Yards that sell paving and garden stone still sort and stack much of it by hand. We supply handling equipment to such yards. We need a free-standing vacuum lifting station with a hand-guided arm, which a forklift sets down where the work is and one person operates.

Slabs lie flat, are carried level and are stacked flat. The operator must be able to leave a load hovering while steering it with both hands. If the supply fails, the load must sink slowly. The gripping face must be easy to inspect and wipe. The arm must not swing while a forklift carries the station. Stone dust and splashing water are normal.

We weld, machine, paint and assemble in house, and have the usual foundries, moulders, forges, sheet-metal shops and component dealers within reach.

| Need | Target or limit |
|---|---|
| Yearly volume | 40 |
| Payload | 120 kg |
| Smallest slab | 300 × 400 mm |
| Gripping force | at least 2 × load's weight |
| Reach from slewing axis | at least 2.7 m, over 230° |
| Lift | 50 mm slab off the floor; 150 mm thick load on to a 1.3 m stack |
| Lifting speed | 1 m/s empty, 0.4 m/s with 120 kg |
| Push to keep 120 kg moving at full reach | at most 30 N |
| Righting over tipping moment, unanchored | at least 1.4 |
| Hand loads | 300 N on the handle, 200 N on the control |
| Base | at most 1.4 m square |
| Height | at most 3.3 m |
| Mass | at most 1,800 kg |
| Forklift tines | 640 mm over both, 60 mm thick |
| Supply | 400 V three-phase, 16 A socket; motor 5.5 kW at most |
| Protection | IP44 |
| Noise at operator | at most 80 dB(A) |

# The design

**What hangs on the arm, and what stops it tipping**

The payload weighs 120 × 9.81 = 1,177 N. I allow about 240 N for everything that hangs with it, so the arm's tip carries 1,420 N. That load at full reach sizes nearly everything else.

First, how to lift. A chain hoist with a separate suction pad works, but a 25 kg hoist at the tip, 2.69 m beyond the feet, adds 67 kg·m of tipping moment, and it needs its own control. A vacuum lift tube grips and lifts with the same air. On a mean diameter of 193 mm it has 29,300 mm², which pulls 1,610 N at 55 kPa: 13% in hand. A 160 mm tube would pull only 1,110 N and fail.

Next, the arm. A single 3 m boom needs a trolley to cover the ground inside its circle, and it still sticks out 3 m on the forklift. Two links, 1,500 and 1,550 mm, cover the area and fold. I leave both joints undriven, since the operator already has hands on the load.

Tipping decides the base. With the arm straight out over one side, load and links give about 468 kg·m about the feet, which stand 528 mm from the centre. A 400 kg steel chassis, with 260 kg of column and power unit on it, would need feet 1.7 m apart to reach the factor of 1.4, and the base may be only 1.4 m wide. A concrete block 1,200 mm square and 400 mm high, with about 1,090 kg of concrete, does it in the space allowed. At least 1,400 kg standing over the base at 0.53 m gives 740 kg·m, a factor of 1.6. The block's 3 mm steel skin is its mould and stays on. A channel 706 mm wide runs through underneath, with 140 mm of headroom above the ground for the tines.

**Column and shoulder**

At the column's foot the moment is 5.8 kNm. Strength is easy; lean is what the operator feels. A 203 mm square tube with a 7.94 mm wall tilts the shoulder 1.4 mrad, some 4 mm at the tip. A 120 × 6 tube would give nearly 30 mm. With the load on a diagonal, one M20 anchor takes 5.8/0.396 = 14.6 kN, or 60 MPa.

The shoulder turns in two spherical plain bearings 381 mm apart, so each takes 5.3/0.381 = 14 kN sideways. They align themselves in welded brackets, where rigid bearings would need line boring. I also want their drag. At a friction of about 0.07 it is 2 × 14,000 × 0.07 × 0.020 = 39 Nm, or 13 N at the tip: enough to discourage drifting, light enough to push. The lower bearing carries the weight, and the upper stub floats 3 mm, which absorbs the welded spacing. The lower bracket's tail passes through slots in the column's front and back and is welded to both from outside.

**Links and elbow**

The inner link is a 158.75 × 76.2 × 4.76 tube set on edge: 5.2 kNm over 82,900 mm³ is 63 MPa. It climbs at 17°. The outer link, 101.6 × 50.8 × 6.35, sees about 58 MPa. I camber it 0.8°, 22 mm at the tip, against sag.

At the elbow 2.4 kNm must cross a joint that turns freely. Two fork plates, 171 mm between centres, take 14 kN each. With the elbow square these forces twist the link's end in opposite directions, so a solid 76 mm post joins the plates. It sees 2.8 kNm of torsion, about 30 MPa in shear, and spares the thin beam walls. A ground 30 mm pin carries two taper roller bearings, whose preload a picked shim sets. A bronze disc under two set screws adds adjustable drag. Rubber ends both swings.

**Holding a slab, and letting go of it**

The pad plate is 216 × 290 mm. Inside the lip's edge the area is about 68,300 mm². At the 48.5 kPa that lifts 120 kg it presses with 3.3 kN, 2.8 times the weight. That holds for a slab lying flat. On edge the same pad would rely on friction alone, so I provide no latch position for it. The empty pad swings up by just over 90° for wiping. A sprung bolt holds it level in the one notch of a disc. Since the load hangs 28 mm from the pivot, the bolt resists 33 Nm.

The control is an air inlet. A lever turns a rocker that swings a plug off a 50 mm seat, and the plug's nose meters the air. Suction holds the plug shut with 95 N, which is 20 N at the lever plus its spring. A thumb screw holds the valve ajar through a sprung plunger and so sets the loaded hover; pulling the lever up overrides it. A second screw holds a bottom valve open and sets the hover of the empty pad. At the tube's top a rubber flap closes when suction fails.

**Air and power**

Moving the tube at 1 m/s takes 0.0293 × 3,600 = 105 m³/h. I choose a side-channel blower of 250 m³/h free flow, with a relief valve at 55 kPa. The 5.5 kW two-pole motor drives it through two belts, 140 to 90 mm, at about 4,500 rpm. The motor switch sees only the motor's current, and would let a long hover at full load overheat the blower. So a thermal switch sits under a screw of the blower's outlet flange, and trips the motor switch through its undervoltage release. Two paper filters in line hold back the stone dust drawn in at the pad and the control; the relief valve takes its air unfiltered from under the hood, so dust can reach the blower there. That stays open: the valve needs an intake filter, which isn't in the model. Two lined silencers take the exhaust. Two-inch hose carries air past the shoulder and elbow, with a steel pipe along the inner link between them. Two 1-inch hoses serve the pad and bow outwards as it tilts.

**Making forty a year**

Structure is sawn tube and laser-cut plate, welded. That asks for flat outlines, straight cuts and welds reachable from outside. Bearing seats are turned, and the hub's are milled to size after welding. The head is welded aluminium, because the operator moves it all day. Castings would suit its shape, but forty a year gives a pattern little work. Blower, motor, lift tube, filters, bearings, hoses and switchgear are bought.

Skin and reinforcement are welded, then the concrete is poured. The column bolts down on four studs. The power unit is built on its own bed, belts in line, and set on rubber mounts. The inner link slides between its brackets with the bearings already on. The elbow pin drops in from above. Tube, head and hoses come last. For service, the hood's two rear panels come off and the belt guard slides out backwards after two bolts, the lower filter opens once its link pipe is freed, and the gripper comes off by four screws from below. For transport the head hangs on a hook and a pin locks the shoulder. The elbow's pin can't go in yet: the upper fork plate lacks a 17 mm hole above the hub's ear, which must be added before release. The parked links shift the centre of mass only about 50 mm.

**Against the brief**

- Payload: met on the tube's pull, 1,610 N against 1,420 N; proof load to be tested.
- Smallest slab: met; the lip measures 234 × 308 mm outside.
- Gripping force: met, 2.8.
- Reach: met, 3.05 m over just under 260°.
- Lift: met. The pad reaches a slab about 30 mm thick on the floor, and a 150 mm load clears about 1.43 m.
- Speeds: to be tested. I expect 1 m/s empty and about half that at 120 kg.
- Slow sinking when the supply fails: missed with the hover set and the lever left alone, at about 0.5 m/s.
- Push: to be tested; 13 N from the shoulder, plus the elbow's set drag.
- Stability: met, 1.6 on estimated masses.
- Hand loads: met on the handle, which sees 97 MPa at its rear bend, or 195 if one side takes all, against a yield of about 240. Not shown on the lever: it sees about 230 MPa beside its shaft, but 460 if one leg takes all, and normalised C45 yields at about 340. Its cam also meets the valve box's 3 mm floor with 200 × 204/48 = 850 N. Both must be worked out, and the steel's condition named.
- Base and height: met, 1.2 m square, with one bar on the column reaching 117 mm beyond it, and 2.89 m high, or 2.95 m with the elbow's locking pin in, once it has its hole.
- Mass: by estimate 1,500 to 1,650 kg, under the limit of 1,800, but to be weighed.
- Tines: met.
- No swing on the forklift: missed until the elbow can be pinned.
- Supply: met, 5.5 kW with the switch set to 10.6 A.
- IP44: inlet and switch meet it; the motor's order must still name it, and the whole unit is to be tested.
- Noise: to be tested.
- Volume: met by processes that need no special tooling.

Some weak spots remain, and the first two must be settled before any station is released. Full load is for lifts and short hovers, and the thermal switch's setting has to be agreed with the blower's maker. If power fails, or the thermal switch trips, with the hover set and the lever left alone, the load sinks at the hover's air flow, which is all that the blower draws at this vacuum: I expect about 0.5 m/s, as fast as it would rise and not slow, unless the lever is pulled up. The hover must let the control valve shut by itself when the blower's suction fails above the flap, since below it the load keeps the vacuum up. The model doesn't have this yet: its thumb screw still holds the valve ajar. It has to be worked out how the suction above the flap can reach the head, some 2 m below it on a moving tube, and there release the plunger; how fast the load then sinks is to be tested. A load picked up with the pad unlatched turns it down on to a stop, 7.5° off level. Slabs are to be carried level, so the buyer must be asked whether checking the latch before each lift will do.

design.py (build123d, millimetres) builds the pieces and their assembly, and ends with product, the parts list, where each made piece names the folder of its shop programs. Its other words: bodies: what moves as one, the first standing still; joins: how the copies of a body hold; joints: a tree, each at 0 in the pose drawn; after: joints that move first; holds_by: the pair that keeps a setting, or hand, or load; loose: taken away before the rest moves; stops: copies that meet at the end of a range; couples: gears, screws, belts and cables; springs: their two ends; cables: drawn only; order: each copy with the way it comes from, and how far; show: about six seconds of the product at work; slings: cloth or cord fast to two bodies; carries: the load of its use; yearly: how many are made in a year; spec: the ratings, loads, sizes and flows of such a product; turn: leaves its place by turning; drives: what moves each axis; tools: tool points with their payload. Part 1 of 5:

FILE: design.py
"""A tube lifter for 120 kg on a two-link jib, column and concrete base."""

import math
from collections import namedtuple

from build123d import *


ON, UNDER = (Align.CENTER, Align.CENTER, Align.MIN), (Align.CENTER, Align.CENTER, Align.MAX)
UP, DOWN, EAST, WEST, NORTH, SOUTH = (0, 0, 1), (0, 0, -1), (1, 0, 0), (-1, 0, 0), (0, 1, 0), (0, -1, 0)
BOTH, FLIP = (-1, 1), Rot(180, 0, 0)
G34 = 26.44  # pipe thread G3/4
PITCH = {5: 0.8, 6: 1, 8: 1.25, 10: 1.5, 12: 1.75, 16: 2, 20: 2.5, 24: 3, G34: 1.814}  # the others are ISO metric coarse

Bore = namedtuple("Bore", "at along d depth through tap sink ream", defaults=(False, 0, 0, False))
Turned = namedtuple("Turned", "outside inside")  # rows of diameter, height and chamfer, from the bottom up
Fold = namedtuple("Fold", "plane points t r")  # one face of a bent sheet; the metal lies to its left
Bent = namedtuple("Bent", "d wall points radius")  # corners of a rod or tube; one radius, or one for each corner


def sin(degrees):
    return math.sin(math.radians(degrees))


def cos(degrees):
    return math.cos(math.radians(degrees))


def tan(degrees):
    return math.tan(math.radians(degrees))


def ring_of(diameter, count, first=0):
    return [(diameter / 2 * cos(first + 360 * k / count), diameter / 2 * sin(first + 360 * k / count)) for k in range(count)]


def corners(x, y):
    return [(i * x, j * y) for i in BOTH for j in BOTH]


def spot(frame, x=0, y=0, z=0):
    return (frame * Pos(x, y, z)).position


def way(frame, direction):
    return spot(frame, *direction) - spot(frame)


def aim(point, z_dir, x_dir=None):
    return Plane(point, x_dir=x_dir, z_dir=z_dir).location


def plain(at, along, d, wall, sink=0, ream=False):
    return Bore(at, along, d, wall, True, 0, sink, ream)


def tapped(at, along, size, length, through=False):
    """Threaded for that length; a blind hole is drilled three pitches deeper."""
    return Bore(at, along, round(size - PITCH[size] + 0.01, 1), length + (0 if through else 3 * PITCH[size]), through, (size, length))


def drill(bores):
    for bore in bores:
        with Locations(aim(bore.at, bore.along)):
            Cylinder(bore.d / 2, bore.depth, align=ON, mode=Mode.SUBTRACT)
            if bore.tap:
                Cylinder(bore.tap[0] / 2, bore.tap[1], align=ON, mode=Mode.SUBTRACT)
            if bore.sink:
                Cone(bore.sink / 2, bore.d / 2, (bore.sink - bore.d) / 2, align=ON, mode=Mode.SUBTRACT)


def contour(turned):
    """The outside and the inside as rows of diameter and height, with their chamfers cut."""
    inside = turned.inside or [(0, turned.outside[0][1]), (0, turned.outside[-1][1])]
    rows, cut = [*turned.outside, *inside[::-1]], []
    for before, row, after in zip(rows[-1:] + rows, rows, rows[1:] + rows):
        here = Vector(row[0] / 2, row[1])
        ends = [here + (Vector(o[0] / 2, o[1]) - here).normalized() * row[2] for o in (before, after)] if len(row) > 2 else [here]
        cut.append([(round(2 * p.X, 4), round(p.Y, 4)) for p in ends])
    return sum(cut[: len(turned.outside)], []), sum(cut[len(turned.outside):], [])[::-1]


def half_section(turned):
    outside, inside = contour(turned)
    with BuildSketch(Plane.XZ) as section:
        Polygon(*[(d / 2, z) for d, z in outside + inside[::-1]], align=None)
    return section.sketch


def sheet_section(fold):
    face = [Vector(p) for p in fold.points]
    runs = [(b - a).normalized() for a, b in zip(face, face[1:])]
    lefts = [Vector(-run.Y, run.X) for run in runs]
    back = [p + (a + b) * (fold.t / (1 + a.dot(b))) for p, a, b in zip(face, lefts[:1] + lefts, lefts + lefts[-1:])]
    with BuildSketch(fold.plane) as section:
        Polygon(*face, *back[::-1], align=None)
        for k in range(1, len(face) - 1):
            inner, outer = (back[k], face[k]) if runs[k - 1].cross(runs[k]).Z > 0 else (face[k], back[k])
            fillet(section.vertices().sort_by_distance(inner)[0], fold.r)
            fillet(section.vertices().sort_by_distance(outer)[0], fold.r + fold.t)
    return section.sketch


def centre_line(bent):
    points = [Vector(p) for p in bent.points]
    radii = bent.radius if isinstance(bent.radius, list) else [bent.radius] * len(points)
    here = points[0]
    with BuildLine() as path:
        for before, corner, after, radius in zip(points, points[1:], points[2:], radii):
            arriving, leaving = (corner - before).normalized(), (after - corner).normalized()
            back = radius * tan(arriving.get_angle(leaving) / 2)
            if (corner - arriving * back - here).length > 0.01:
                Line(here, corner - arriving * back)
            here = corner + leaving * back
            TangentArc(corner - arriving * back, here, tangent=arriving)
        Line(here, points[-1])
    return path.wire()


def round_section(bent):
    with BuildSketch(Plane(bent.points[0], z_dir=Vector(bent.points[1]) - Vector(bent.points[0]))) as section:
        Circle(bent.d / 2)
        if bent.wall:
            Circle(bent.d / 2 - bent.wall, mode=Mode.SUBTRACT)
    return section.sketch


def box_tube(w, h, wall, r=None):
    return {"type": "box", "w": w, "h": h, "wall": wall, "r": r or 2 * wall}


def profile(stock):
    """The section of a stock bar or tube."""
    with BuildSketch() as section:
        if stock["type"] == "box":
            RectangleRounded(stock["w"], stock["h"], stock["r"])
            RectangleRounded(stock["w"] - 2 * stock["wall"], stock["h"] - 2 * stock["wall"], stock["r"] - stock["wall"], mode=Mode.SUBTRACT)
        elif stock["type"] == "rect":
            Rectangle(stock["w"], stock["h"])
        elif stock["type"] == "angle":
            Rectangle(stock["w"], stock["wall"], align=Align.MIN)
            Rectangle(stock["wall"], stock["h"], align=Align.MIN)
        else:
            Circle(stock["d"] / 2)
            if "wall" in stock:
                Circle(stock["d"] / 2 - stock["wall"], mode=Mode.SUBTRACT)
    return section.sketch


def mitre(at, angle):
    return Plane((0, 0, at), z_dir=(-sin(angle), 0, cos(angle)))


# ---------------------------------------------------------------- sizes: base
BASE_W, BASE_CORNER, BASE_EDGE = 1200, 70, 10
BASE_Z, BASE_TOP = 35, 435
FORK_W, FORK_H = 706, 105  # channel for a forklift's tines
SKIN, SKIN_R = 3.04, 4  # the steel skin is the concrete's form and stays on
WALL_H = BASE_TOP - BASE_EDGE - BASE_Z
HALF, INNER_HALF = BASE_W / 2, BASE_W / 2 - SKIN
SIDE_WALL_L = BASE_W - 2 * BASE_CORNER - 2 * SKIN * cos(45)
END_WALL = Fold(Plane.XY, [(-HALF, BASE_CORNER), (BASE_CORNER - HALF, 0), (HALF - BASE_CORNER, 0), (HALF, BASE_CORNER)], SKIN, SKIN_R)
BASE_FLOOR = Fold(Plane.XZ, [(-INNER_HALF, 0), (-FORK_W / 2, 0), (-FORK_W / 2, FORK_H), (FORK_W / 2, FORK_H), (FORK_W / 2, 0), (INNER_HALF, 0)], SKIN, SKIN_R)
FEET, FOOT_D, FOOT_STUD = corners(528, 528), 120, 50
SOCKET_D, SOCKET_NECK, SOCKET_H, SOCKET_THREAD, SOCKET_DRILLED = 43, 36, 95, 56, 68
FOOT_SOCKET = Turned([(SOCKET_NECK, 0, 0.5), (SOCKET_NECK, SKIN), (SOCKET_D, SKIN), (SOCKET_D, SOCKET_H, 1)],
                     [(24, 0), (24, SOCKET_THREAD), (21, SOCKET_THREAD), (21, SOCKET_DRILLED), (0, SOCKET_DRILLED + 10.5 / tan(70)), (0, SOCKET_H)])
REBAR = {"type": "round", "d": 12.7}  # reinforcing cage
CAGE, HOOP_Z, CAGE_BAR_L, CAGE_BAR_AT, CAGE_POST_L, CAGE_POST_AT = 530, (200, 350), 1090, 300, 335, 400
CAGE_HOOP = Bent(REBAR["d"], 0, [(15, -CAGE, 0), (CAGE, -CAGE, 0), (CAGE, CAGE, 0), (-CAGE, CAGE, 0), (-CAGE, -CAGE, 0), (-15, -CAGE, 0)], 80)
CAGE_POSTS = [Pos(x, y, BASE_Z + SKIN) for x, y in corners(CAGE - REBAR["d"], CAGE_POST_AT)]
CAGE_BARS = [aim((-CAGE_BAR_L / 2, s * CAGE_BAR_AT, z + REBAR["d"]), EAST) for z in HOOP_Z for s in BOTH]
CAGE_BARS += [aim((s * CAGE_BAR_AT, -CAGE_BAR_L / 2, z - REBAR["d"]), NORTH) for z in HOOP_Z for s in BOTH]
FOOT_PLATE_W, FOOT_PLATE_T = 356, 19.05
ANCHOR_FRAME, ANCHOR_WINDOW = (500, 460), FOOT_PLATE_W + 4
ANCHOR_PLATE_W, ANCHOR_PLATE_T = 420, 15.88
SEAT_Z = BASE_TOP - FOOT_PLATE_T  # the column's foot lies flush with the base
STUDS, STUD_TOP = corners(140, 140), BASE_TOP + 27
STUD_HOOK_Z = BASE_Z + FORK_H + SKIN + 10
ANCHOR_BOLT = Bent(20, 0, [(0, 0, 0), (0, 0, STUD_HOOK_Z - STUD_TOP), (100, 0, STUD_HOOK_Z - STUD_TOP)], 40)  # hook
ANCHOR_BOLTS = [Pos(x, y, STUD_TOP) * Rot(0, 0, 0 if x > 0 else 180) for x, y in STUDS]
# The two locking pins lock shoulder and elbow for the forklift; at work one is kept in the column's foot and one in a holder
LOCK_PIN, LOCK_PIN_AT, LOCK_HOLE = Bent(16, 0, [(0, 0, -110), (0, 0, 55), (42, 0, 55)], 20), (-103, -150), 16.6
INSERT_D, INSERT_L = 14, 40

# ---------------------------------------------------------------- sizes: column; its x points to the jib's middle position
COLUMN = Rot(0, 0, -45)
COLUMN_TUBE = box_tube(203.2, 203.2, 7.94)
FACE = COLUMN_TUBE["w"] / 2
COLUMN_TOP, LUG_T, LUG_Z, LUG_R = 2572, 19.05, 2117, 54
# The lower lug's tail runs through slots in the column's front and back, and is welded to both from outside.
# The two walls share its 14 kN and take its moment; it stays 43 clear of the side walls and their seam
TAIL_W, TAIL_OUT, TAIL_LEAD = 100, 10, 4
LUG_SLOT, LUG_SLOT_R, LUG_SLOT_Z = (TAIL_W + 3, LUG_T + 1), 3.2, LUG_Z + LUG_T / 2 - BASE_TOP
COLUMN_L = COLUMN_TOP - LUG_T - BASE_TOP
SHOULDER_X = 238
SWITCH_AT, SWITCH_BOX, SWITCH_SCREWS = (20, 1299), (80, 155, 78), [(-29, -66), (29, 66)]
SWITCH_GLANDS, GLAND_OUT, GLAND_L = (-17, 18), 34, 27
INLET_AT, INLET_PLATE, INLET_SCREWS, INLET_GLAND_X = (26, 994), (96, 124, 8), corners(40, 53), 12
HOSE_CLAMPS, CLAMP_X, CLAMP_OUT = (1372, 2156), -76, 75
EARTH_STUDS = [aim((INLET_AT[0], -FACE, 905), SOUTH), aim((-FACE, 0, 500), WEST)]  # for the supply's earth and the hood's lead
HOLDER, HOLDER_AT, HOLDER_L = box_tube(22.225, 22.225, 2.8, 3), (-66, 945), 20
REST_BAR, REST_Y, REST_Z, REST_END = box_tube(31.75, 31.75, 2.1), -40, 546, -712
REST_L = -REST_END - REST_Y - FACE / cos(45)

# ---------------------------------------------------------------- sizes: shoulder and inner link
# Spherical plain bearings GE 30 UK-2RS line themselves up in the welded lugs; their drag, some 40 N m under full load, keeps the jib from drifting
BALL_BORE, BALL_OD, BALL_W, BALL_RING_W, BALL_D = 30, 47, 22, 18, 40.7
BALL_SEAT, JOURNAL_D, JOURNAL_L = BALL_OD - 0.02, BALL_BORE - 0.02, 24  # M7 and g6
UPPER_FLOAT = 3  # the upper stub slides in its bearing, which takes up the lugs' spacing
HOUSING_D, HOUSING_H, HOUSING_FLOOR, HOUSING_RECESS, HOUSING_SEAT, HOUSING_PCD = 94, 30, 3, 42, 9, 76
HOUSING_BOLTS, HOUSING_DOWELS = ring_of(HOUSING_PCD, 4, 45), ring_of(HOUSING_PCD, 2, 90)
BEARING_HOUSING = Turned([(HOUSING_D, 0, 0.5), (HOUSING_D, HOUSING_H, 1)],
                         [(0, 0), (0, HOUSING_FLOOR), (HOUSING_RECESS, HOUSING_FLOOR), (HOUSING_RECESS, HOUSING_SEAT), (BALL_SEAT, HOUSING_SEAT), (BALL_SEAT, HOUSING_H, 1)])
BALL_Z = HOUSING_SEAT + BALL_RING_W / 2
# Two slotted spring dowels, good for 21 kN each, take a housing's 14 kN; they give by the 0.2 that the pitches of drilled holes may differ.
# They go in after the bolts; punched on into the housing, they free it again
DOWEL_D, DOWEL_L, DOWEL_SINK = 8, 28, 9.5
HOUSING_BORES = [tapped((x, y, 0), UP, 8, 18) for x, y in HOUSING_BOLTS] + [plain((x, y, 0), UP, DOWEL_D, HOUSING_H, DOWEL_SINK) for x, y in HOUSING_DOWELS]
LUG_BORES = [plain((SHOULDER_X + x, y, LUG_T), DOWN, d, LUG_T) for d, holes in ((9, HOUSING_BOLTS), (DOWEL_D, HOUSING_DOWELS)) for x, y in holes]
HOUSINGS = [COLUMN * Pos(SHOULDER_X, 0, LUG_Z + LUG_T), COLUMN * Pos(SHOULDER_X, 0, COLUMN_TOP - LUG_T) * FLIP]
INNER_HEADING = 29
SHOULDER_POSE = INNER_HEADING + 45
INNER = COLUMN * Pos(SHOULDER_X, 0, 0) * Rot(0, 0, SHOULDER_POSE)
SLEEVE_TUBE, SLEEVE_END_T, SLEEVE_GAP = box_tube(76.2, 76.2, 6.35, 9.5), 15.88, 2
SLEEVE_Z = (spot(HOUSINGS[0]).Z + HOUSING_H + SLEEVE_GAP, spot(HOUSINGS[1]).Z - HOUSING_H - SLEEVE_GAP - UPPER_FLOAT)
SLEEVE_L = SLEEVE_Z[1] - SLEEVE_Z[0] - 2 * SLEEVE_END_T
STUB_D, STUB_Z = 40, BALL_Z + BALL_W / 2 - JOURNAL_L
STUB_L = HOUSING_H - STUB_Z + SLEEVE_GAP + SLEEVE_END_T + 12
STUB_AXLE = Turned([(JOURNAL_D, 0, 1), (JOURNAL_D, JOURNAL_L), (STUB_D, JOURNAL_L, 1), (STUB_D, STUB_L, 1)], [])
JIB_LOCK_HOLE, LOCK_EAR_R = 17, 19  # the locking pins' holes line up in the parked pose
SHOULDER_LOCK = Vector(cos(66), sin(66)) * 75
INNER_L, INNER_RISE, INNER_ROOT_Z, BEAM_END = 1500, 17, 2407, 1263
INNER_BEAM = box_tube(158.75, 76.2, 4.76)
INNER_BEAM_L = (BEAM_END - SLEEVE_TUBE["w"] / 2) / cos(INNER_RISE)
STRIP = (30, 130, 8)  # a rubber strip on each side meets the column's corner and ends the swing
COLUMN_CORNER = Vector(SHOULDER_X - FACE + COLUMN_TUBE["r"], FACE - COLUMN_TUBE["r"])
STRIP_ANGLE = math.degrees(math.asin((INNER_BEAM["h"] / 2 + STRIP[2] + COLUMN_TUBE["r"]) / COLUMN_CORNER.length))
STRIP_X = COLUMN_CORNER.length * cos(STRIP_ANGLE)
STRIP_Z = INNER_ROOT_Z + (STRIP_X - SLEEVE_TUBE["w"] / 2) * tan(INNER_RISE)
SHOULDER_SWING = 180 - COLUMN_CORNER.get_angle(Vector(EAST)) - STRIP_ANGLE
FORK_T, FORK_R, FORK_Z, FORK_GAP, BUMPER_T, BUMPER_H = 15.88, 57, 2698, 155.5, 12, 130
NOSE_POST = {"type": "rect", "w": 76.2, "h": INNER_BEAM["h"]}  # a bar between the fork plates takes their opposite sideways moments in torsion, which spares the beam's walls
FORK_ROOT = BEAM_END + NOSE_POST["w"] - INNER_L
LOWER_FORK_BACK, UPPER_FORK_BACK = -310, -245
UPPER_FORK_Z = FORK_Z + FORK_T + FORK_GAP
PIPE_D, PIPE_WALL, PIPE_R = 50.8, 1.6, 101.6  # takes 2 inch hose
PIPE_Y, PIPE_X, PIPE_BOTTOM, PIPE_KNEE, PIPE_RISE, PIPE_L = 94, 260, 2255, 2470, 11, 1170
PIPE_RUN = INNER * Pos(PIPE_X, PIPE_Y, PIPE_KNEE) * Rot(0, 90 - PIPE_RISE, 0)
ARM_PIPE = Bent(PIPE_D, PIPE_WALL, [(0, 0, PIPE_BOTTOM - PIPE_KNEE), (0, 0, 0), (PIPE_L * cos(PIPE_RISE), 0, PIPE_L * sin(PIPE_RISE))], PIPE_R)
PIPE_TABS, PIPE_TAB_T, PIPE_TAB_W = (170, 560), 6.35, 36

# ---------------------------------------------------------------- sizes: elbow and outer link
TAPER_BORE, TAPER_OD, TAPER_T, TAPER_CUP = 30, 55, 17, 13  # taper roller bearing 32006
CUP_SEAT = TAPER_OD - 0.03  # N7
CONE_SEAT = TAPER_BORE - 0.02  # the cones slide on the pin
SEAL_BORE, SEAL_OD, SEAL_W = 40, 62, 7  # DIN 3760 seal
SEAL_SUNK = 0.5  # below the hub's face, clear of the friction disc
SEAL_SEAT = SEAL_W + SEAL_SUNK
ELBOW_POSE, OUTER_L, OUTER_Z, CAMBER = -129.8, 1550, 2799, 0.8
ELBOW = INNER * Pos(INNER_L, 0, 0)
OUTER = ELBOW * Rot(0, 0, ELBOW_POSE)
OUTER_BEAM, OUTER_END = box_tube(101.6, 50.8, 6.35, 9.5), 1520
HUB_D, HUB_L, HUB_GAP, HUB_SEAT, SPACER_L = 75, 147, 3, 26, 12
HUB_Z = FORK_Z + FORK_T + HUB_GAP
ELBOW_HUB = Turned([(HUB_D, 0, 0.5), (HUB_D, HUB_L, 0.5)],
                   [(SEAL_OD, 0, 0.7), (SEAL_OD, SEAL_SEAT), (CUP_SEAT, SEAL_SEAT, 0.5), (CUP_SEAT, HUB_SEAT), (48, HUB_SEAT), (48, HUB_L - HUB_SEAT), (CUP_SEAT, HUB_L - HUB_SEAT),
                    (CUP_SEAT, HUB_L - SEAL_SEAT, 0.5), (SEAL_OD, HUB_L - SEAL_SEAT), (SEAL_OD, HUB_L, 0.7)])
HUB_SEATS = [Pos(0, 0, HUB_Z + HUB_SEAT) * Rot(180, 0, 0), Pos(0, 0, HUB_Z + HUB_L - HUB_SEAT)]
SADDLE_START = math.sqrt((HUB_D / 2) ** 2 - (OUTER_BEAM["h"] / 2 - OUTER_BEAM["wall"]) ** 2)
BEAM = OUTER * Pos(OUTER_BEAM["w"] / 2 * sin(CAMBER), 0, OUTER_Z) * Rot(0, -CAMBER, 0)
BEAM_VENT = aim((OUTER_BEAM["w"] / 2, 0, 68), EAST)  # vents the beam while it is welded; then a screw shuts it
BEAM_BORES = [tapped(spot(BEAM_VENT), WEST, 10, OUTER_BEAM["wall"], True)]
BEARING_SPACER = Turned([(SEAL_BORE, 0, 1), (SEAL_BORE, SPACER_L, 1)], [(TAPER_BORE + 0.1, 0, 0.5), (TAPER_BORE + 0.1, SPACER_L, 0.5)])
PIN_SHIM = (28, 20, 1)  # picked to set the bearings, so that the end screw is drawn tight
PIN_HEAD, PIN_HEAD_L, PIN_PLAY, PIN_Z, PIN_THREAD, PIN_DRILLED = 35, 19, 0.2, FORK_Z + PIN_SHIM[2], 30, 36
PIN_SHANK = HUB_Z + HUB_L + HUB_GAP - PIN_Z
ELBOW_PIN = Turned([(CONE_SEAT, 0, 1), (CONE_SEAT, PIN_SHANK), (PIN_HEAD, PIN_SHANK, 0.3), (PIN_HEAD, PIN_SHANK + PIN_HEAD_L, 1)],
                   [(12, 0), (12, PIN_THREAD), (10.2, PIN_THREAD), (10.2, PIN_DRILLED), (0, PIN_DRILLED + 5.1 / tan(70)), (0, PIN_SHANK + PIN_HEAD_L)])
PIN_CAP_T = 9
PIN_CAP = Turned([(50, 0, 1.5), (50, PIN_CAP_T, 0.3)], [(26.9, 0), (13, 6.95), (13, PIN_CAP_T)])
FRICTION_T, FRICTION_SCREWS, FRICTION_SCREW_L, FRICTION_HOLE = 3.04, ring_of(68, 2, 90), 20, 4  # brake against drift; the fork is its spring
UPPER_FORK_BORES = [tapped((x, y, FORK_T), DOWN, 8, FORK_T, True) for x, y in FRICTION_SCREWS]
ELBOW_LOCK_R, ELBOW_LOCK_ANGLE, ELBOW_EAR_W, ELBOW_EAR_T, ELBOW_EAR_Z = 72, 152, 30, 9.53, 2838  # for a locking pin
UPPER_FORK_BORES += [plain((ELBOW_LOCK_R * cos(ELBOW_LOCK_ANGLE), ELBOW_LOCK_R * sin(ELBOW_LOCK_ANGLE), FORK_T), DOWN, JIB_LOCK_HOLE, FORK_T)]
BUMPER_CORNER = (-FORK_ROOT - BUMPER_T, INNER_BEAM["h"] / 2)
ELBOW_SWING = 180 - math.degrees(math.atan2(BUMPER_CORNER[1], BUMPER_CORNER[0]) + math.asin(OUTER_BEAM["h"] / 2 / math.hypot(*BUMPER_CORNER)))
TIP_T, HANGER_T, HANGER_DROP, HANGER_R = 4.76, 12.7, 48, 16
HANGER_PIN, HANGER_PIN_L, HANGER_EYE = 12, 40, 15  # shoulder screw ISO 7379; it lies loose in the eye, so that the swivel rocks some 10 degrees each way
HOSE_RING_X, HOSE_RING_R = 780, 37
HOSE_RING = Bent(6.35, 0, [(0, 7, HOSE_RING_R), (0, HOSE_RING_R, HOSE_RING_R), (0, HOSE_RING_R, -HOSE_RING_R), (0, -HOSE_RING_R, -HOSE_RING_R), (0, -HOSE_RING_R, HOSE_RING_R), (0, -7, HOSE_RING_R)],
                 [20, HOSE_RING_R, HOSE_RING_R, 20])
HOSE_RING_AT = BEAM * Pos(HOSE_RING_X, 0, -OUTER_BEAM["w"] / 2 - HOSE_RING_R - HOSE_RING.d / 2)

# ---------------------------------------------------------------- sizes: swivels at the tube's top and under the head
TIP = spot(BEAM, OUTER_L, 0, -HANGER_DROP)
BLOCK, BLOCK_H, BLOCK_EYE, EAR_W, EAR_GAP, PORT_Z, PORT_D, PORT_SEAT = {"type": "rect", "w": 76.2, "h": 76.2}, 58, 77, 32, 20, 29, 46, 14
BLOCK_L, EAR_OUT = BLOCK_EYE + HANGER_R, HANGER_PIN_L / 2 - 0.2
SWIVEL = Pos(TIP.X, TIP.Y, TIP.Z - BLOCK_EYE) * Rot(0, 0, INNER_HEADING + ELBOW_POSE)
RING_BORE, RING_OD, RING_W, RING_SEAT = 60, 78, 14, 14
RING_ROWS = (4, 10)
SPIGOT_FIT, RING_FIT = RING_BORE + 0.01, RING_OD + 0.02  # k5 and H7: the outer ring slides in, and a pilot clamps it
LIP_BORE, LIP_OD, LIP_W = 65, 85, 10  # DIN 3760 seal
SPIGOT_FLANGE, SPIGOT_GAP, AIR_D, SPIGOT_SCREWS = 8, 2, 48, ring_of(85, 4, 45)
SPIGOT_SHOULDER = SPIGOT_FLANGE + SPIGOT_GAP + RING_SEAT
CLIP_GROOVE = (57, SPIGOT_SHOULDER + RING_W, 2.15)  # DIN 471 60 x 2
SPIGOT_L, SPIGOT_SCREW_L, SPIGOT_GRIP, ADAPTER_SCREWS = SPIGOT_SHOULDER + RING_W + 6, 55, 48, corners(26, 46)  # the screws of both spigots are reached from outside
SPIGOT, WRIST_STEM = [Turned([(flange, 0, 0.5), (flange, SPIGOT_FLANGE, 0.3), (LIP_BORE, SPIGOT_FLANGE), (LIP_BORE, SPIGOT_SHOULDER, 0.7), (SPIGOT_FIT, SPIGOT_SHOULDER), (SPIGOT_FIT, SPIGOT_L, 1)],
                             [(AIR_D, 0, 0.5), (AIR_D, SPIGOT_L, 0.5)]) for flange in (100, 120)]
SPIGOT_BORES, WRIST_STEM_BORES = [[tapped((x, y, 0), UP, 6, SPIGOT_FLANGE, True) for x, y in screws] for screws in (SPIGOT_SCREWS, ADAPTER_SCREWS)]
SWIVEL_SEATS = [(LIP_OD, 0, 0.7), (LIP_OD, LIP_W), (73, LIP_W), (73, RING_SEAT), (RING_FIT, RING_SEAT)]
BLOCK_BORES = [Bore((0, 0, 0), UP, PORT_D, BLOCK_H - 5), Bore((-BLOCK["w"] / 2, 0, PORT_Z), EAST, PORT_D, PORT_SEAT), Bore((-BLOCK["w"] / 2, 0, PORT_Z), EAST, 41, BLOCK["w"] / 2),
               plain((0, -EAR_OUT, BLOCK_EYE), NORTH, HANGER_PIN + 0.1, 2 * EAR_OUT),
               *[bore for x, y in SPIGOT_SCREWS for bore in (plain((x, y, 0), UP, 6.6, BLOCK_H), Bore((x, y, BLOCK_H), DOWN, 11, BLOCK_H - SPIGOT_GRIP))]]
BARB_L = 50
HOSE_BARB = Turned([(PORT_D - 0.06, 1 - PORT_SEAT, 0.5), (PORT_D - 0.06, 0), (53, 0), (53, 4, 0.3), (PIPE_D, 4), (PIPE_D, 4 + BARB_L, 1.5)], [(41, 1 - PORT_SEAT, 0.5), (41, 4 + BARB_L, 0.5)])
BARB_AT = SWIVEL * aim((-BLOCK["w"] / 2, 0, PORT_Z), WEST, UP)  # the hose clip's screw lies at the side, clear of the turning cap
TUBE_BORE, CUFF_D, CUFF_L, HEM_D = 186, 192, 75, 209
BEAD_H, BEAD_AT, BEAD_W, CLIP_Z = 3, 63, 4, (24, 46)  # each cuff is drawn over a bead and held behind it by two clips


def beaded(d, start, ramp=BEAD_H):
    """Rows of a turned shape that rise over the bead."""
    return [(d + 2 * rise, start + BEAD_AT + s * run) for s, rise, run in ((-1, 0, BEAD_W / 2 + ramp), (-1, BEAD_H, BEAD_W / 2), (1, BEAD_H, BEAD_W / 2), (1, 0, BEAD_W / 2 + ramp))]


CUFF_BORE = TUBE_BORE - 0.08  # the rubber cuffs are stretched on to the cap and the head, and two bands clamp each
TUBE_CUFF = Turned([(CUFF_D, 0), *beaded(CUFF_D, 0, 2 * BEAD_H), (CUFF_D, CUFF_L)], [(CUFF_BORE, 0), *beaded(CUFF_BORE, 0), (CUFF_BORE, CUFF_L)])
CAP_RIM, CAP_PLATE = 6, 36
TOP_SPIGOT = SWIVEL * Rot(180, 0, 0)
CAP_AT = TOP_SPIGOT * Pos(0, 0, SPIGOT_FLANGE + SPIGOT_GAP)  # z runs down from the cap's top
TUBE_CAP = Turned([(202, 0, 2), (202, CAP_RIM, 0.3), (TUBE_BORE, CAP_RIM), *beaded(TUBE_BORE, CAP_RIM), (TUBE_BORE, CAP_RIM + CUFF_L, 1.5)],
                  [*SWIVEL_SEATS, (RING_FIT, CAP_PLATE, 0.7), (176, CAP_PLATE), (176, CAP_RIM + CUFF_L, 0.5)])
CHECK_SCREWS, CHECK_FLANGE, CHECK_FLOOR, CHECK_PORTS, CHECK_PORT_D = ring_of(94, 4), 45, 8, ring_of(44, 8), 14
PILOT_D, PILOT_BORE = RING_OD - 0.1, 72.5
CHECK_PILOT = CAP_PLATE - RING_SEAT - RING_W
CHECK_SEAT = Turned([(106, 0, 0.5), (106, CHECK_FLANGE, 0.3), (PILOT_D, CHECK_FLANGE), (PILOT_D, CHECK_FLANGE + CHECK_PILOT, 0.5)],
                    [(0, 0), (0, CHECK_FLOOR), (PILOT_BORE, CHECK_FLOOR), (PILOT_BORE, CHECK_FLANGE + CHECK_PILOT)])
CHECK_AT = CAP_AT * Pos(0, 0, CAP_PLATE + CHECK_FLANGE) * Rot(180, 0, 0)
CHECK_BORES = [*[plain((x, y, 0), UP, 6.6, CHECK_FLANGE) for x, y in CHECK_SCREWS], *[plain((x, y, 0), UP, CHECK_PORT_D, CHECK_FLOOR) for x, y in CHECK_PORTS], tapped((0, 0, 0), UP, 5, CHECK_FLOOR, True)]
CAP_BORES = [tapped((x, y, CAP_PLATE), DOWN, 6, 17) for x, y in CHECK_SCREWS]
# At full flow the non-return flap lies against a conical stop, 16 up at its rim and 21 below the spigot; no section there is under the ports' 1230 mm2.
# The stop's pilot seats on the floor, and so squeezes the flap by 0.2 only
FLAP_D, FLAP_T, FLAP_HOLE, FLAP_GRIP, FLAP_LIFT, STOP_D, STOP_H = 64, 1.5, 8, 1.3, 16, 52, 19
FLAP_STOP = Turned([(FLAP_HOLE, 0, 0.3), (FLAP_HOLE, FLAP_GRIP), (14, FLAP_GRIP), (24, FLAP_GRIP + 2), (STOP_D, FLAP_GRIP + FLAP_LIFT), (STOP_D, STOP_H, 0.5)], [(5.3, 0), (5.3, STOP_H)])
TOP_SLEEVE_L, STRAP_W, COVER_T, STRAP_LAP = 114, 36, 1.5, (28, 70)  # the top strap laps over itself between these angles

# ---------------------------------------------------------------- sizes: control head; its z runs up the tube, its x toward the operator
PARKED, LEAN, HEAD_YAW = Vector(172, -489, 916), 39, 38  # the head hangs on its hook, leaning toward the jib's tip
SLACK = math.hypot(TIP.X - PARKED.X, TIP.Y - PARKED.Y)
TUBE_PLANE = Pos(TIP.X, TIP.Y, 0) * Rot(0, 0, math.degrees(math.atan2(TIP.Y - PARKED.Y, TIP.X - PARKED.X)))
LEANING = TUBE_PLANE * Pos(-SLACK, 0, PARKED.Z) * Rot(0, LEAN, 0)
HEAD = LEANING * Rot(0, 0, HEAD_YAW)
CARRY_Z, LOWEST_Z, STROKE = 1500, 485, 1550  # the head's height as it swings out plumb, and with the pad on a 30 slab on the floor
SWING_CENTRE = spot(TUBE_PLANE, -SLACK / 2 - (CARRY_Z - PARKED.Z) / 2 / tan(LEAN / 2), 0, (CARRY_Z + PARKED.Z) / 2 + SLACK / 2 / tan(LEAN / 2))
RIM_T, NECK_D, NECK_H, GASKET_T, WRIST_H, POT_H, POT_T = 12, 126, 32, 2, 46, 160, 3.04
GASKET_SET = 0.7  # closed-cell sponge, squeezed by a third; the screws clamp through the floor's pilot and the bearing
WRIST_Z = -NECK_H - GASKET_T + GASKET_SET - WRIST_H
PILOT_Z = WRIST_Z + RING_SEAT + RING_W
HEAD_FLOOR = Turned([(PILOT_D, PILOT_Z, 0.5), (PILOT_D, -NECK_H), (NECK_D, -NECK_H, 0.5), (NECK_D, 0), (HEM_D, 0, 1), (HEM_D, RIM_T, 1)],
                    [(PILOT_BORE, PILOT_Z), (PILOT_BORE, PILOT_Z + 11), (AIR_D, PILOT_Z + 11, 0.5), (AIR_D, RIM_T, 0.5)])
WRIST_HOUSING = Turned([(NECK_D, 0, 1.5), (NECK_D, WRIST_H, 0.5)], [*SWIVEL_SEATS, (RING_FIT, WRIST_H, 0.7)])
HOOP_R, HOOP_GAP = (TUBE_BORE + BEAD_H) / 2, 4  # the shell's bead is a wire hoop; half of its gap, in degrees
HOOP_TURN = 90 - HOOP_GAP / 2
SHELL_BEAD = Bent(BEAD_H, 0, [spot(Rot(0, 0, HOOP_GAP), HOOP_R, -4), *[spot(Rot(0, 0, HOOP_GAP + (k + 0.5) * HOOP_TURN), HOOP_R / cos(HOOP_TURN / 2)) for k in range(4)], spot(Rot(0, 0, -HOOP_GAP), HOOP_R, 4)], HOOP_R)
WRIST_SCREWS, GRIP_ANGLE, GRIP_Z, GAUGE_ANGLE, GAUGE_Z = ring_of(106, 4), -45, 18, -135, 36
GRIP_OUT, GAUGE_OUT = Vector(cos(GRIP_ANGLE), sin(GRIP_ANGLE)), Vector(cos(GAUGE_ANGLE), sin(GAUGE_ANGLE))
GRIP_AT, GAUGE_AT = GRIP_OUT * NECK_D / 2 + (0, 0, GRIP_Z), GAUGE_OUT * NECK_D / 2 + (0, 0, GAUGE_Z)
GRIP_STUD_L, GRIP_STUD_IN, GRIP_TAPPED, GRIP_L, GRIP_THREAD, GRIP_DRILLED = 30, 11, 13.5, 72, 22, 27
WRIST_BORES = [*[tapped((x, y, WRIST_H), DOWN, 6, 17) for x, y in WRIST_SCREWS], tapped(GRIP_AT, -GRIP_OUT, 10, GRIP_TAPPED), tapped(GAUGE_AT, -GAUGE_OUT, 8, (NECK_D - RING_OD) / 2 + 0.3, True)]
WRIST_GRIP = Turned([(28, 0, 0.5), (28, GRIP_L, 2)], [(10, 0), (10, GRIP_THREAD), (8.5, GRIP_THREAD), (8.5, GRIP_DRILLED), (0, GRIP_DRILLED + 4.25 / tan(70)), (0, GRIP_L)])
POPPET_STUDS, POPPET_D, POPPET_T, POPPET_LIFT, POPPET_STUD_L = ring_of(70, 3, 60), 92, 3.04, 8, 38  # bottom valve
POPPET_STUD = Turned([(8, 0, 0.3), (8, POPPET_T + POPPET_LIFT), (11, POPPET_T + POPPET_LIFT), (11, POPPET_STUD_L - 3), (17, POPPET_STUD_L - 3), (17, POPPET_STUD_L, 0.3)], [(5.3, 0), (5.3, POPPET_STUD_L)])
POPPET_SPRING = {"wire": 0.9, "outer": 14, "active_coils": 7, "free_length": 48, "fitted_length": POPPET_STUD_L - 3 - POPPET_T}
EYE_W, EYE_KNEE, EYE_L, EYE_HOOK_AT, EYE_SLOT, EYE_SCREWS = 40, 116, 64, 44, (36, 22), [(-98, -9), (-98, 9)]
PARK_EYE = Fold(Plane.XZ, [(-86, 0), (-EYE_KNEE, 0), (-EYE_KNEE - EYE_L * sin(LEAN), EYE_L * cos(LEAN))], 4.76, 6)  # holds the tube's pull when the blower starts with the head parked
EYE_BORES = [plain((x, y, 0), DOWN, 5.5, PARK_EYE.t) for x, y in EYE_SCREWS]
EYE_CENTRE = (-EYE_KNEE - EYE_HOOK_AT * sin(LEAN), 0, EYE_HOOK_AT * cos(LEAN))
DUCT, DUCT_X, SEAT_X, SEAT_T = box_tube(63.5, 63.5, 3), 84, 140, 9.53
NOTCH_ANGLE = math.degrees(math.asin(DUCT["w"] / (TUBE_BORE - 2 * POT_T)))
VALVE_Z = RIM_T + DUCT["h"] / 2
VALVE_BOX, BOX_Z, BOX_X, GRILLE_X, GRILLE_T = box_tube(88.9, 101.6, 3), 29, SEAT_X + SEAT_T, 232, 4.76
BOX_FLOOR, BOX_ROOF = BOX_Z - VALVE_BOX["h"] / 2 + VALVE_BOX["wall"], BOX_Z + VALVE_BOX["h"] / 2
ACROSS = aim((0, 0, 0), EAST, NORTH)  # for what lies along the head's x: its x is the head's y, its y the head's z
# The control valve's plug swings out of its seat on a rocker, and its nose meters the air: 120 kg hovers with the lever 13 mm down, and sinks at 0.5 m/s at 23 mm.
# Right down, it opens 1600 mm2 and leaves about 2 kPa in tube and pad, which lets the load go
SEAT_BORE, SEAT_HOLE, SEAT_LAND, FACING_T, PLUG_BACK, PLUG_D = 50, 56, 2, 2, 8, 58
SHAFT_X, SHAFT_D, SHAFT_L = 168, 16, 126  # the shaft lies in the seat's plane
SEAT_L = SHAFT_X - BOX_X
SEAT_RING = Turned([(SEAT_HOLE - 0.2, 0.5 - SEAT_T, 0.5), (SEAT_HOLE - 0.2, 0), (PLUG_D, 0), (PLUG_D, SEAT_L, 2.5)],
                   [(SEAT_BORE + 2, 0.5 - SEAT_T, 0.5), (SEAT_BORE + 2, SEAT_L - SEAT_LAND - 1), (SEAT_BORE, SEAT_L - SEAT_LAND), (SEAT_BORE, SEAT_L, 0.2)])
NOSE_D, NOSE_L = SEAT_BORE - 0.4, 8.5
VALVE_PLUG = Turned([(44.5, -NOSE_L), (48.4, -6), (49.4, -2.5), (NOSE_D, 0), (NOSE_D, FACING_T), (PLUG_D, FACING_T, 0.3), (PLUG_D, PLUG_BACK, 2)], [(5, -NOSE_L), (5, PLUG_BACK)])
ROCKER_T, ROCKER_HUB, ROCKER_BACK, ROCKER_CHIN, CAM, CAM_R = 15.88, 13, 18, 20, Vector(48, 12), 8  # its arm ends in a round cam, which the box's floor stops
LEVER_SWING = math.degrees(math.atan2(CAM.Y, CAM.X) - math.asin((BOX_FLOOR + CAM_R) / CAM.length))
ROCKER_PIN, ROCKER_PIN_L = 6, 24
RETURN_WIRE, RETURN_R, RETURN_PITCH, RETURN_TURNS, RETURN_PRELOAD = 3, 11, 3.4, 3, 26  # torsion spring; it is wound so many degrees further than it sits
RETURN_ARM, RETURN_HOOK, RETURN_BEND, RETURN_DIP, RETURN_Y = 35, 18, 5, 10, 14.5  # one leg hooks into the rocker, the other dips to the floor
RETURN_WRAP = 360 * RETURN_TURNS + 180 - RETURN_DIP
RETURN_LEG = (-BOX_FLOOR - (RETURN_R + RETURN_WIRE / 2) * cos(RETURN_DIP)) / sin(RETURN_DIP)
RETURN_TIPS = [Vector(RETURN_ARM, RETURN_R, -RETURN_HOOK), spot(Rot(0, 0, -RETURN_DIP), RETURN_LEG, -RETURN_R, RETURN_PITCH * RETURN_WRAP / 360)]
ROCKER_BORES = [plain((0, 0, ROCKER_T), DOWN, SHAFT_D, ROCKER_T, ream=True), plain((RETURN_ARM, RETURN_R, ROCKER_T), DOWN, RETURN_WIRE + 0.5, ROCKER_T),
                plain((ROCKER_CHIN, 0, ROCKER_T / 2), WEST, ROCKER_PIN, ROCKER_CHIN + ROCKER_HUB), plain((ROCKER_BACK, VALVE_Z, ROCKER_T / 2), WEST, 5.5, ROCKER_BACK - PLUG_BACK)]
BUSH_WALL, BUSH_FLANGE = 1, 1
LEVER_D, LEVER_RISE, LEVER_KNEE, LEVER_REACH = 9.525, 42, 48, 204
LEVER_HOLE = 10.5  # takes up the scatter of the bent legs' spacing; a set screw springs each leg in and clamps it on its hole's inner wall
LEVER_PLAY = 0.5  # between each leg, as clamped, and its bush's flange
LEVER_Y = VALVE_BOX["w"] / 2 + BUSH_FLANGE + LEVER_PLAY + LEVER_HOLE / 2
LEVER_SIDE = [(-10 * cos(LEVER_RISE), -10 * sin(LEVER_RISE)), (LEVER_KNEE, LEVER_KNEE * tan(LEVER_RISE)), (LEVER_REACH, LEVER_KNEE * tan(LEVER_RISE) - 10)]
LEVER = Bent(LEVER_D, 0, [*[(x, -LEVER_Y, z) for x, z in LEVER_SIDE], *[(x, LEVER_Y, z) for x, z in LEVER_SIDE[::-1]]], 20)
LEVER_SHAFT = Turned([(SHAFT_D - 0.05, -SHAFT_L / 2, 0.5), (SHAFT_D - 0.05, SHAFT_L / 2, 0.5)], [])
LEVER_WAY = Vector(cos(LEVER_RISE), -sin(LEVER_RISE))
SHAFT_BORES = [plain((SHAFT_D / 2, 0, 0), WEST, ROCKER_PIN, SHAFT_D), *[plain(LEVER_WAY * SHAFT_D / 2 + (0, 0, s * LEVER_Y), -LEVER_WAY, LEVER_HOLE, SHAFT_D) for s in BOTH],
               *[tapped((0, 0, s * SHAFT_L / 2), (0, 0, -s), 5, SHAFT_L / 2 - LEVER_Y - 3.5, True) for s in BOTH]]
GRILLE_SCREWS, GRILLE_SLOT_W, GRILLE_PITCH, GRILLE_RIB = [(s * 36, BOX_Z) for s in BOTH], 7, 11, 4
GRILLE_SLOT_L = (35, 35, 35, 27, 27, 35, 35, 35)  # the middle rows spare the screws
SEAT_BORES = [tapped((y, z, SEAT_T), DOWN, 5, SEAT_T, True) for y, z in GRILLE_SCREWS]
# Two thumb screws set the hover height, as the air that they let in sets the vacuum; a spring under each keeps it set.
# The load screw holds the control valve ajar through a plunger, whose spring is preloaded above the valve's closing force.
# Pulling the lever up overrides it and shuts the valve: to raise the load, or to let it sink slowly when the power fails
LOAD_X, LOAD_D, LOAD_TRAVEL, OVERRIDE, LOAD_NECK, LOAD_KNOB = SHAFT_X + CAM.X, 16, 12, 12.5, (18, 9), (32, 10)
BOSS_D, BOSS_H, BOSS_PILOT = 28, 16, 21
HOVER_BOSS = Turned([(BOSS_PILOT - 0.2, -VALVE_BOX["wall"], 0.3), (BOSS_PILOT - 0.2, 0), (BOSS_D, 0), (BOSS_D, BOSS_H, 0.5)], [(LOAD_D, -VALVE_BOX["wall"]), (LOAD_D, BOSS_H)])
PLUNGER_Z, PLUNGER_FOOT, PLUNGER_D, PLUNGER_STEM = CAM.Y + CAM_R + 0.5, 4, 8, 6
PLUNGER_SPRING = {"wire": 2, "outer": 13, "active_coils": 14, "free_length": 68, "fitted_length": 52}
LOAD_Z = PLUNGER_Z + PLUNGER_FOOT + PLUNGER_SPRING["fitted_length"]
LOAD_THREAD = BOX_ROOF + BOSS_H + LOAD_TRAVEL - LOAD_Z
LOAD_L = LOAD_THREAD + LOAD_NECK[1] + LOAD_KNOB[1]
LOAD_SCREW = Turned([(LOAD_D, 0, 1.2), (LOAD_D, LOAD_THREAD), (LOAD_NECK[0], LOAD_THREAD), (LOAD_NECK[0], LOAD_L - LOAD_KNOB[1]), (LOAD_KNOB[0], LOAD_L - LOAD_KNOB[1], 0.8), (LOAD_KNOB[0], LOAD_L, 0.8)],
                    [(PLUNGER_STEM + 0.1, 0), (PLUNGER_STEM + 0.1, LOAD_THREAD), (PLUNGER_STEM + 0.5, LOAD_THREAD + 0.2 / tan(70)), (PLUNGER_STEM + 0.5, LOAD_L)])
LOAD_RELIEF = (13.2, LOAD_THREAD - 4.15, 4.15)
LOAD_SPRING = {"wire": 1.4, "outer": 21.5, "active_coils": 2.5, "free_length": 30, "fitted_length": LOAD_TRAVEL + LOAD_NECK[1]}
PLUNGER_CLIP, GROOVE_PLAY = (11, 5, 0.7), 0.05  # DIN 6799
PLUNGER_STEP, PLUNGER_CLIP_AT = LOAD_Z - PLUNGER_Z - OVERRIDE, LOAD_Z + LOAD_L - PLUNGER_Z
PLUNGER_GROOVE = (PLUNGER_CLIP[1], PLUNGER_CLIP_AT - GROOVE_PLAY, PLUNGER_CLIP[2] + GROOVE_PLAY)
PLUNGER = Turned([(PLUNGER_SPRING["outer"], 0, 0.5), (PLUNGER_SPRING["outer"], PLUNGER_FOOT), (PLUNGER_D, PLUNGER_FOOT), (PLUNGER_D, PLUNGER_STEP, 0.2), (PLUNGER_STEM, PLUNGER_STEP),
                  (PLUNGER_STEM, PLUNGER_CLIP_AT + 4, 0.5)], [])
BOX_BORES = [plain((-VALVE_BOX["w"] / 2, -BOX_Z, SHAFT_X - BOX_X), EAST, SHAFT_D + 2 * BUSH_WALL, VALVE_BOX["w"], ream=True),
             plain((0, VALVE_BOX["h"] / 2, LOAD_X - BOX_X), SOUTH, BOSS_PILOT, VALVE_BOX["wall"])]
# The other screw holds the bottom valve open, which counts only while the pad is empty
HOVER_L, HOVER_SEAT, TIP_EDGE, TIP_CHAMFER = 80, 47.5, 2.4, 0.6  # the last two at the end of an M6 screw
HOVER_SPRING = {"wire": 1, "outer": 10, "active_coils": 11, "free_length": 42, "fitted_length": HOVER_L - HOVER_SEAT}

NO_LOAD_ANGLE, NO_LOAD_RISE, POCKET_D, DRILL_POINT = 30, 30, 12.5, 118
POCKET_FOOT = HOVER_SEAT + (POCKET_D - HOVER_SPRING["outer"]) / 2 / tan(DRILL_POINT / 2)  # the spring sits in the drill's cone
NO_LOAD_TRAVEL = POPPET_LIFT / sin(NO_LOAD_RISE)
NO_LOAD_TIP = (7, 0, RIM_T - (TIP_EDGE + TIP_CHAMFER) * cos(NO_LOAD_RISE) + TIP_CHAMFER * sin(NO_LOAD_RISE))
NO_LOAD = Rot(0, 0, NO_LOAD_ANGLE) * aim(NO_LOAD_TIP, (cos(NO_LOAD_RISE), 0, -sin(NO_LOAD_RISE)), NORTH)  # z runs out from the screw's tip
FLOOR_BORES = [*[plain((x, y, RIM_T), DOWN, 6.6, RIM_T + NECK_H, 13.4) for x, y in WRIST_SCREWS],
               *[tapped((x, y, RIM_T), DOWN, 5, 14) for x, y in POPPET_STUDS], *[tapped(spot(Rot(0, 0, -HEAD_YAW), x, y), UP, 5, RIM_T, True) for x, y in EYE_SCREWS],
               plain(GAUGE_OUT * PILOT_D / 2 + (0, 0, WRIST_Z + GAUGE_Z), -GAUGE_OUT, 3, (PILOT_D - PILOT_BORE) / 2 + 0.1),
               Bore(spot(NO_LOAD, 0, 0, POCKET_FOOT + 22), way(NO_LOAD, DOWN), POCKET_D, 22), tapped(spot(NO_LOAD, 0, 0, POCKET_FOOT), way(NO_LOAD, DOWN), 6, 31, True)]
HANDLE_BLOCK, HANDLE_BLOCK_X, HANDLE_D = {"type": "rect", "w": 25.4, "h": 15.875}, (194, 230), 15.875
HANDLE_Y = VALVE_BOX["w"] / 2 + HANDLE_BLOCK["w"] + HANDLE_D / 2
HANDLE_Z, HANDLE_R, HANDLE_BACK, HANDLE_REACH, HANDLE_BOLTS = -8, 50, 110, 365, (201, 223)
HANDLE_SIDE = [(245, HANDLE_Z), (HANDLE_BACK, HANDLE_Z), (HANDLE_BACK, HANDLE_Z + 2 * HANDLE_R), (HANDLE_REACH, HANDLE_Z + 2 * HANDLE_R)]
HANDLE = Bent(HANDLE_D, 0, [*[(x, -HANDLE_Y, z) for x, z in HANDLE_SIDE], *[(x, HANDLE_Y, z) for x, z in HANDLE_SIDE[::-1]]], HANDLE_R)
HANDLE_BORES = [plain((x, s * (HANDLE_Y + HANDLE.d / 2), HANDLE_Z), (0, -s, 0), 6.6, HANDLE.d) for x in HANDLE_BOLTS for s in BOTH]
HANDLE_BLOCK_L = HANDLE_BLOCK_X[1] - HANDLE_BLOCK_X[0]
HANDLE_BLOCK_BORES = [tapped((HANDLE_BLOCK["w"] / 2, 0, x - HANDLE_BLOCK_X[0]), WEST, 6, 16) for x in HANDLE_BOLTS]

# ---------------------------------------------------------------- sizes: gripper
WRIST_SPIGOT = HEAD * Pos(0, 0, WRIST_Z - SPIGOT_GAP - SPIGOT_FLANGE)
DISC_D, DISC_T, CUSHION_D, CUSHION_T, ADAPTER_D, ADAPTER_T = 180, 6.35, 160, 6, 140, 12.7
CUSHION_SPACER = (12, 6.4, 4)  # the screws clamp through these, and squeeze the closed-cell sponge by a third
ADAPTER_Z = WRIST_Z - SPIGOT_GAP - SPIGOT_FLANGE - DISC_T - CUSHION_SPACER[2] - ADAPTER_T
ADAPTER_BORES = [plain((x, y, ADAPTER_T), DOWN, 6.6, ADAPTER_T) for x, y in ADAPTER_SCREWS]
MANIFOLD, MANIFOLD_X, MANIFOLD_CAP_T = box_tube(76.2, 50.8, 4.76, 7), (-58, 108), 3.04
MANIFOLD_BOTTOM = ADAPTER_Z - MANIFOLD["h"]
NIPPLE_D, NIPPLE_BORE, NIPPLE_BEAD, NIPPLE_HOLE, SMALL_HOSE = 25.4, 21, 27, 25.5, 33  # take 1 inch hose
TOP_NIPPLE_L, TOP_NIPPLE_IN, PAD_NIPPLE_L = 38, 24, 28
NIPPLE_X, NIPPLE_SPLAY, NIPPLE_LEAN = 82, 45, 24  # the top nipples leave the manifold's lower edges, clear of the leg's welds
PAD_NIPPLES = [(3, s * 88) for s in BOTH]  # close behind the pivot, so that tilting bends the hoses gently, and low enough for a socket to reach the pivot's nut
NIPPLE_EDGE = MANIFOLD["r"] * (1 - cos(NIPPLE_SPLAY))
TOP_NIPPLES = [aim((NIPPLE_X, s * (MANIFOLD["w"] / 2 - NIPPLE_EDGE), MANIFOLD_BOTTOM + NIPPLE_EDGE),
                   (sin(NIPPLE_LEAN), s * cos(NIPPLE_LEAN) * sin(NIPPLE_SPLAY), -cos(NIPPLE_LEAN) * cos(NIPPLE_SPLAY)), (0, s * cos(NIPPLE_SPLAY), sin(NIPPLE_SPLAY))) for s in BOTH]
MANIFOLD_AT = Pos(0, 0, ADAPTER_Z - MANIFOLD["h"] / 2) * ACROSS
TEST_PORT = aim((-MANIFOLD["w"] / 2, 0, -14), WEST)  # a screw shuts this port, at which the pad's vacuum is measured
MANIFOLD_BORES = [plain((0, MANIFOLD["h"] / 2, 0), SOUTH, AIR_D, MANIFOLD["wall"]), tapped(spot(TEST_PORT), EAST, 6, MANIFOLD["wall"], True),
                  *[plain(spot(MANIFOLD_AT.inverse() * nipple, 0, 0, 8), way(MANIFOLD_AT.inverse() * nipple, DOWN), NIPPLE_HOLE, 8 + TOP_NIPPLE_IN) for nipple in TOP_NIPPLES]]
PIVOT, PAD_POSE, PAD_SWING, PIVOT_U, PIVOT_N = (72, -385), -12, 100, 28, 38
TILT = HEAD * Pos(PIVOT[0], 0, PIVOT[1])
PAD = TILT * Rot(0, PAD_POSE, 0) * Pos(-PIVOT_U, 0, -PIVOT_N)
PAD_SIZE, PAD_T, PAD_R, LIP_H, LIP_FLARE = (216, 290), 6.35, 20, 24, 9
TOP_NIPPLE, PAD_NIPPLE = [Turned([(NIPPLE_D, -inset, 0.5), (NIPPLE_D, length - 8), (NIPPLE_BEAD, length - 7), (NIPPLE_BEAD, length - 5), (NIPPLE_D - 1, length)], [(NIPPLE_BORE, -inset), (NIPPLE_BORE, length)])
                          for inset, length in ((TOP_NIPPLE_IN, TOP_NIPPLE_L), (PAD_T, PAD_NIPPLE_L))]
FRAME_D, FRAME_WALL, FRAME_Y, FRAME_BACK, FRAME_FRONT, FRAME_REACH, FRAME_GRIP_L = 25.4, 2.1, 131, -160, 112, 305, 150
PAD_HANDLE = Bent(FRAME_D, FRAME_WALL, [(FRAME_FRONT, -FRAME_Y, 0), (FRAME_BACK, -FRAME_Y, 0), (FRAME_BACK, FRAME_REACH, 0)], 51)
# Rail and tilt bar are coped to the handle and welded all round; both are measured from the handle's axis
PAD_RAIL, PAD_RAIL_L = {"type": "tube", "d": FRAME_D, "wall": FRAME_WALL}, FRAME_FRONT - FRAME_BACK
RAIL_START = math.sqrt((FRAME_D / 2) ** 2 - (FRAME_D / 2 - FRAME_WALL) ** 2)
# The frame is clamped to the floors of two sleeves; their 3 mm of play takes up the spacing and splay of its bent and welded legs
SOCKET_OD, SOCKET_BORE, SOCKET_L, SOCKET_U, SOCKET_SCREW_AT, SOCKET_SCREW_L = 38, 28.5, 55, -100, 38, 16
SOCKET_WALL = (SOCKET_OD - SOCKET_BORE) / 2
FRAME_N = SOCKET_WALL + FRAME_D / 2
FRAME_SLEEVE = Turned([(SOCKET_OD, 0, 0.5), (SOCKET_OD, SOCKET_L, 0.5)], [(SOCKET_BORE, 0, 1), (SOCKET_BORE, SOCKET_L, 1)])
FRAME_SLEEVE_BORES = [tapped((SOCKET_OD / 2, 0, SOCKET_SCREW_AT), WEST, 8, SOCKET_WALL + 0.8, True)]
TILT_BAR_D, TILT_BAR_START, TILT_BAR_L, TILT_BAR_END, TILT_GROOVES = 17, 10, 148, 24, [(13, z, 6) for z in (65, 85, 105, 125)]
TILT_BAR = Turned([(TILT_BAR_D, TILT_BAR_START), (TILT_BAR_D, TILT_BAR_L - 5), (TILT_BAR_END, TILT_BAR_L - 5, 0.5), (TILT_BAR_END, TILT_BAR_L, 1)], [])
LEG_T, LEG_FRONT, LEG_R, LEG_TOE = 12.7, 32, 20, 36
LEG_BACK = spot(Rot(0, PAD_POSE + PAD_SWING, 0), FRAME_BACK - PIVOT_U, 0, FRAME_N - PIVOT_N).X + FRAME_D / 2  # the pad's handle meets the leg
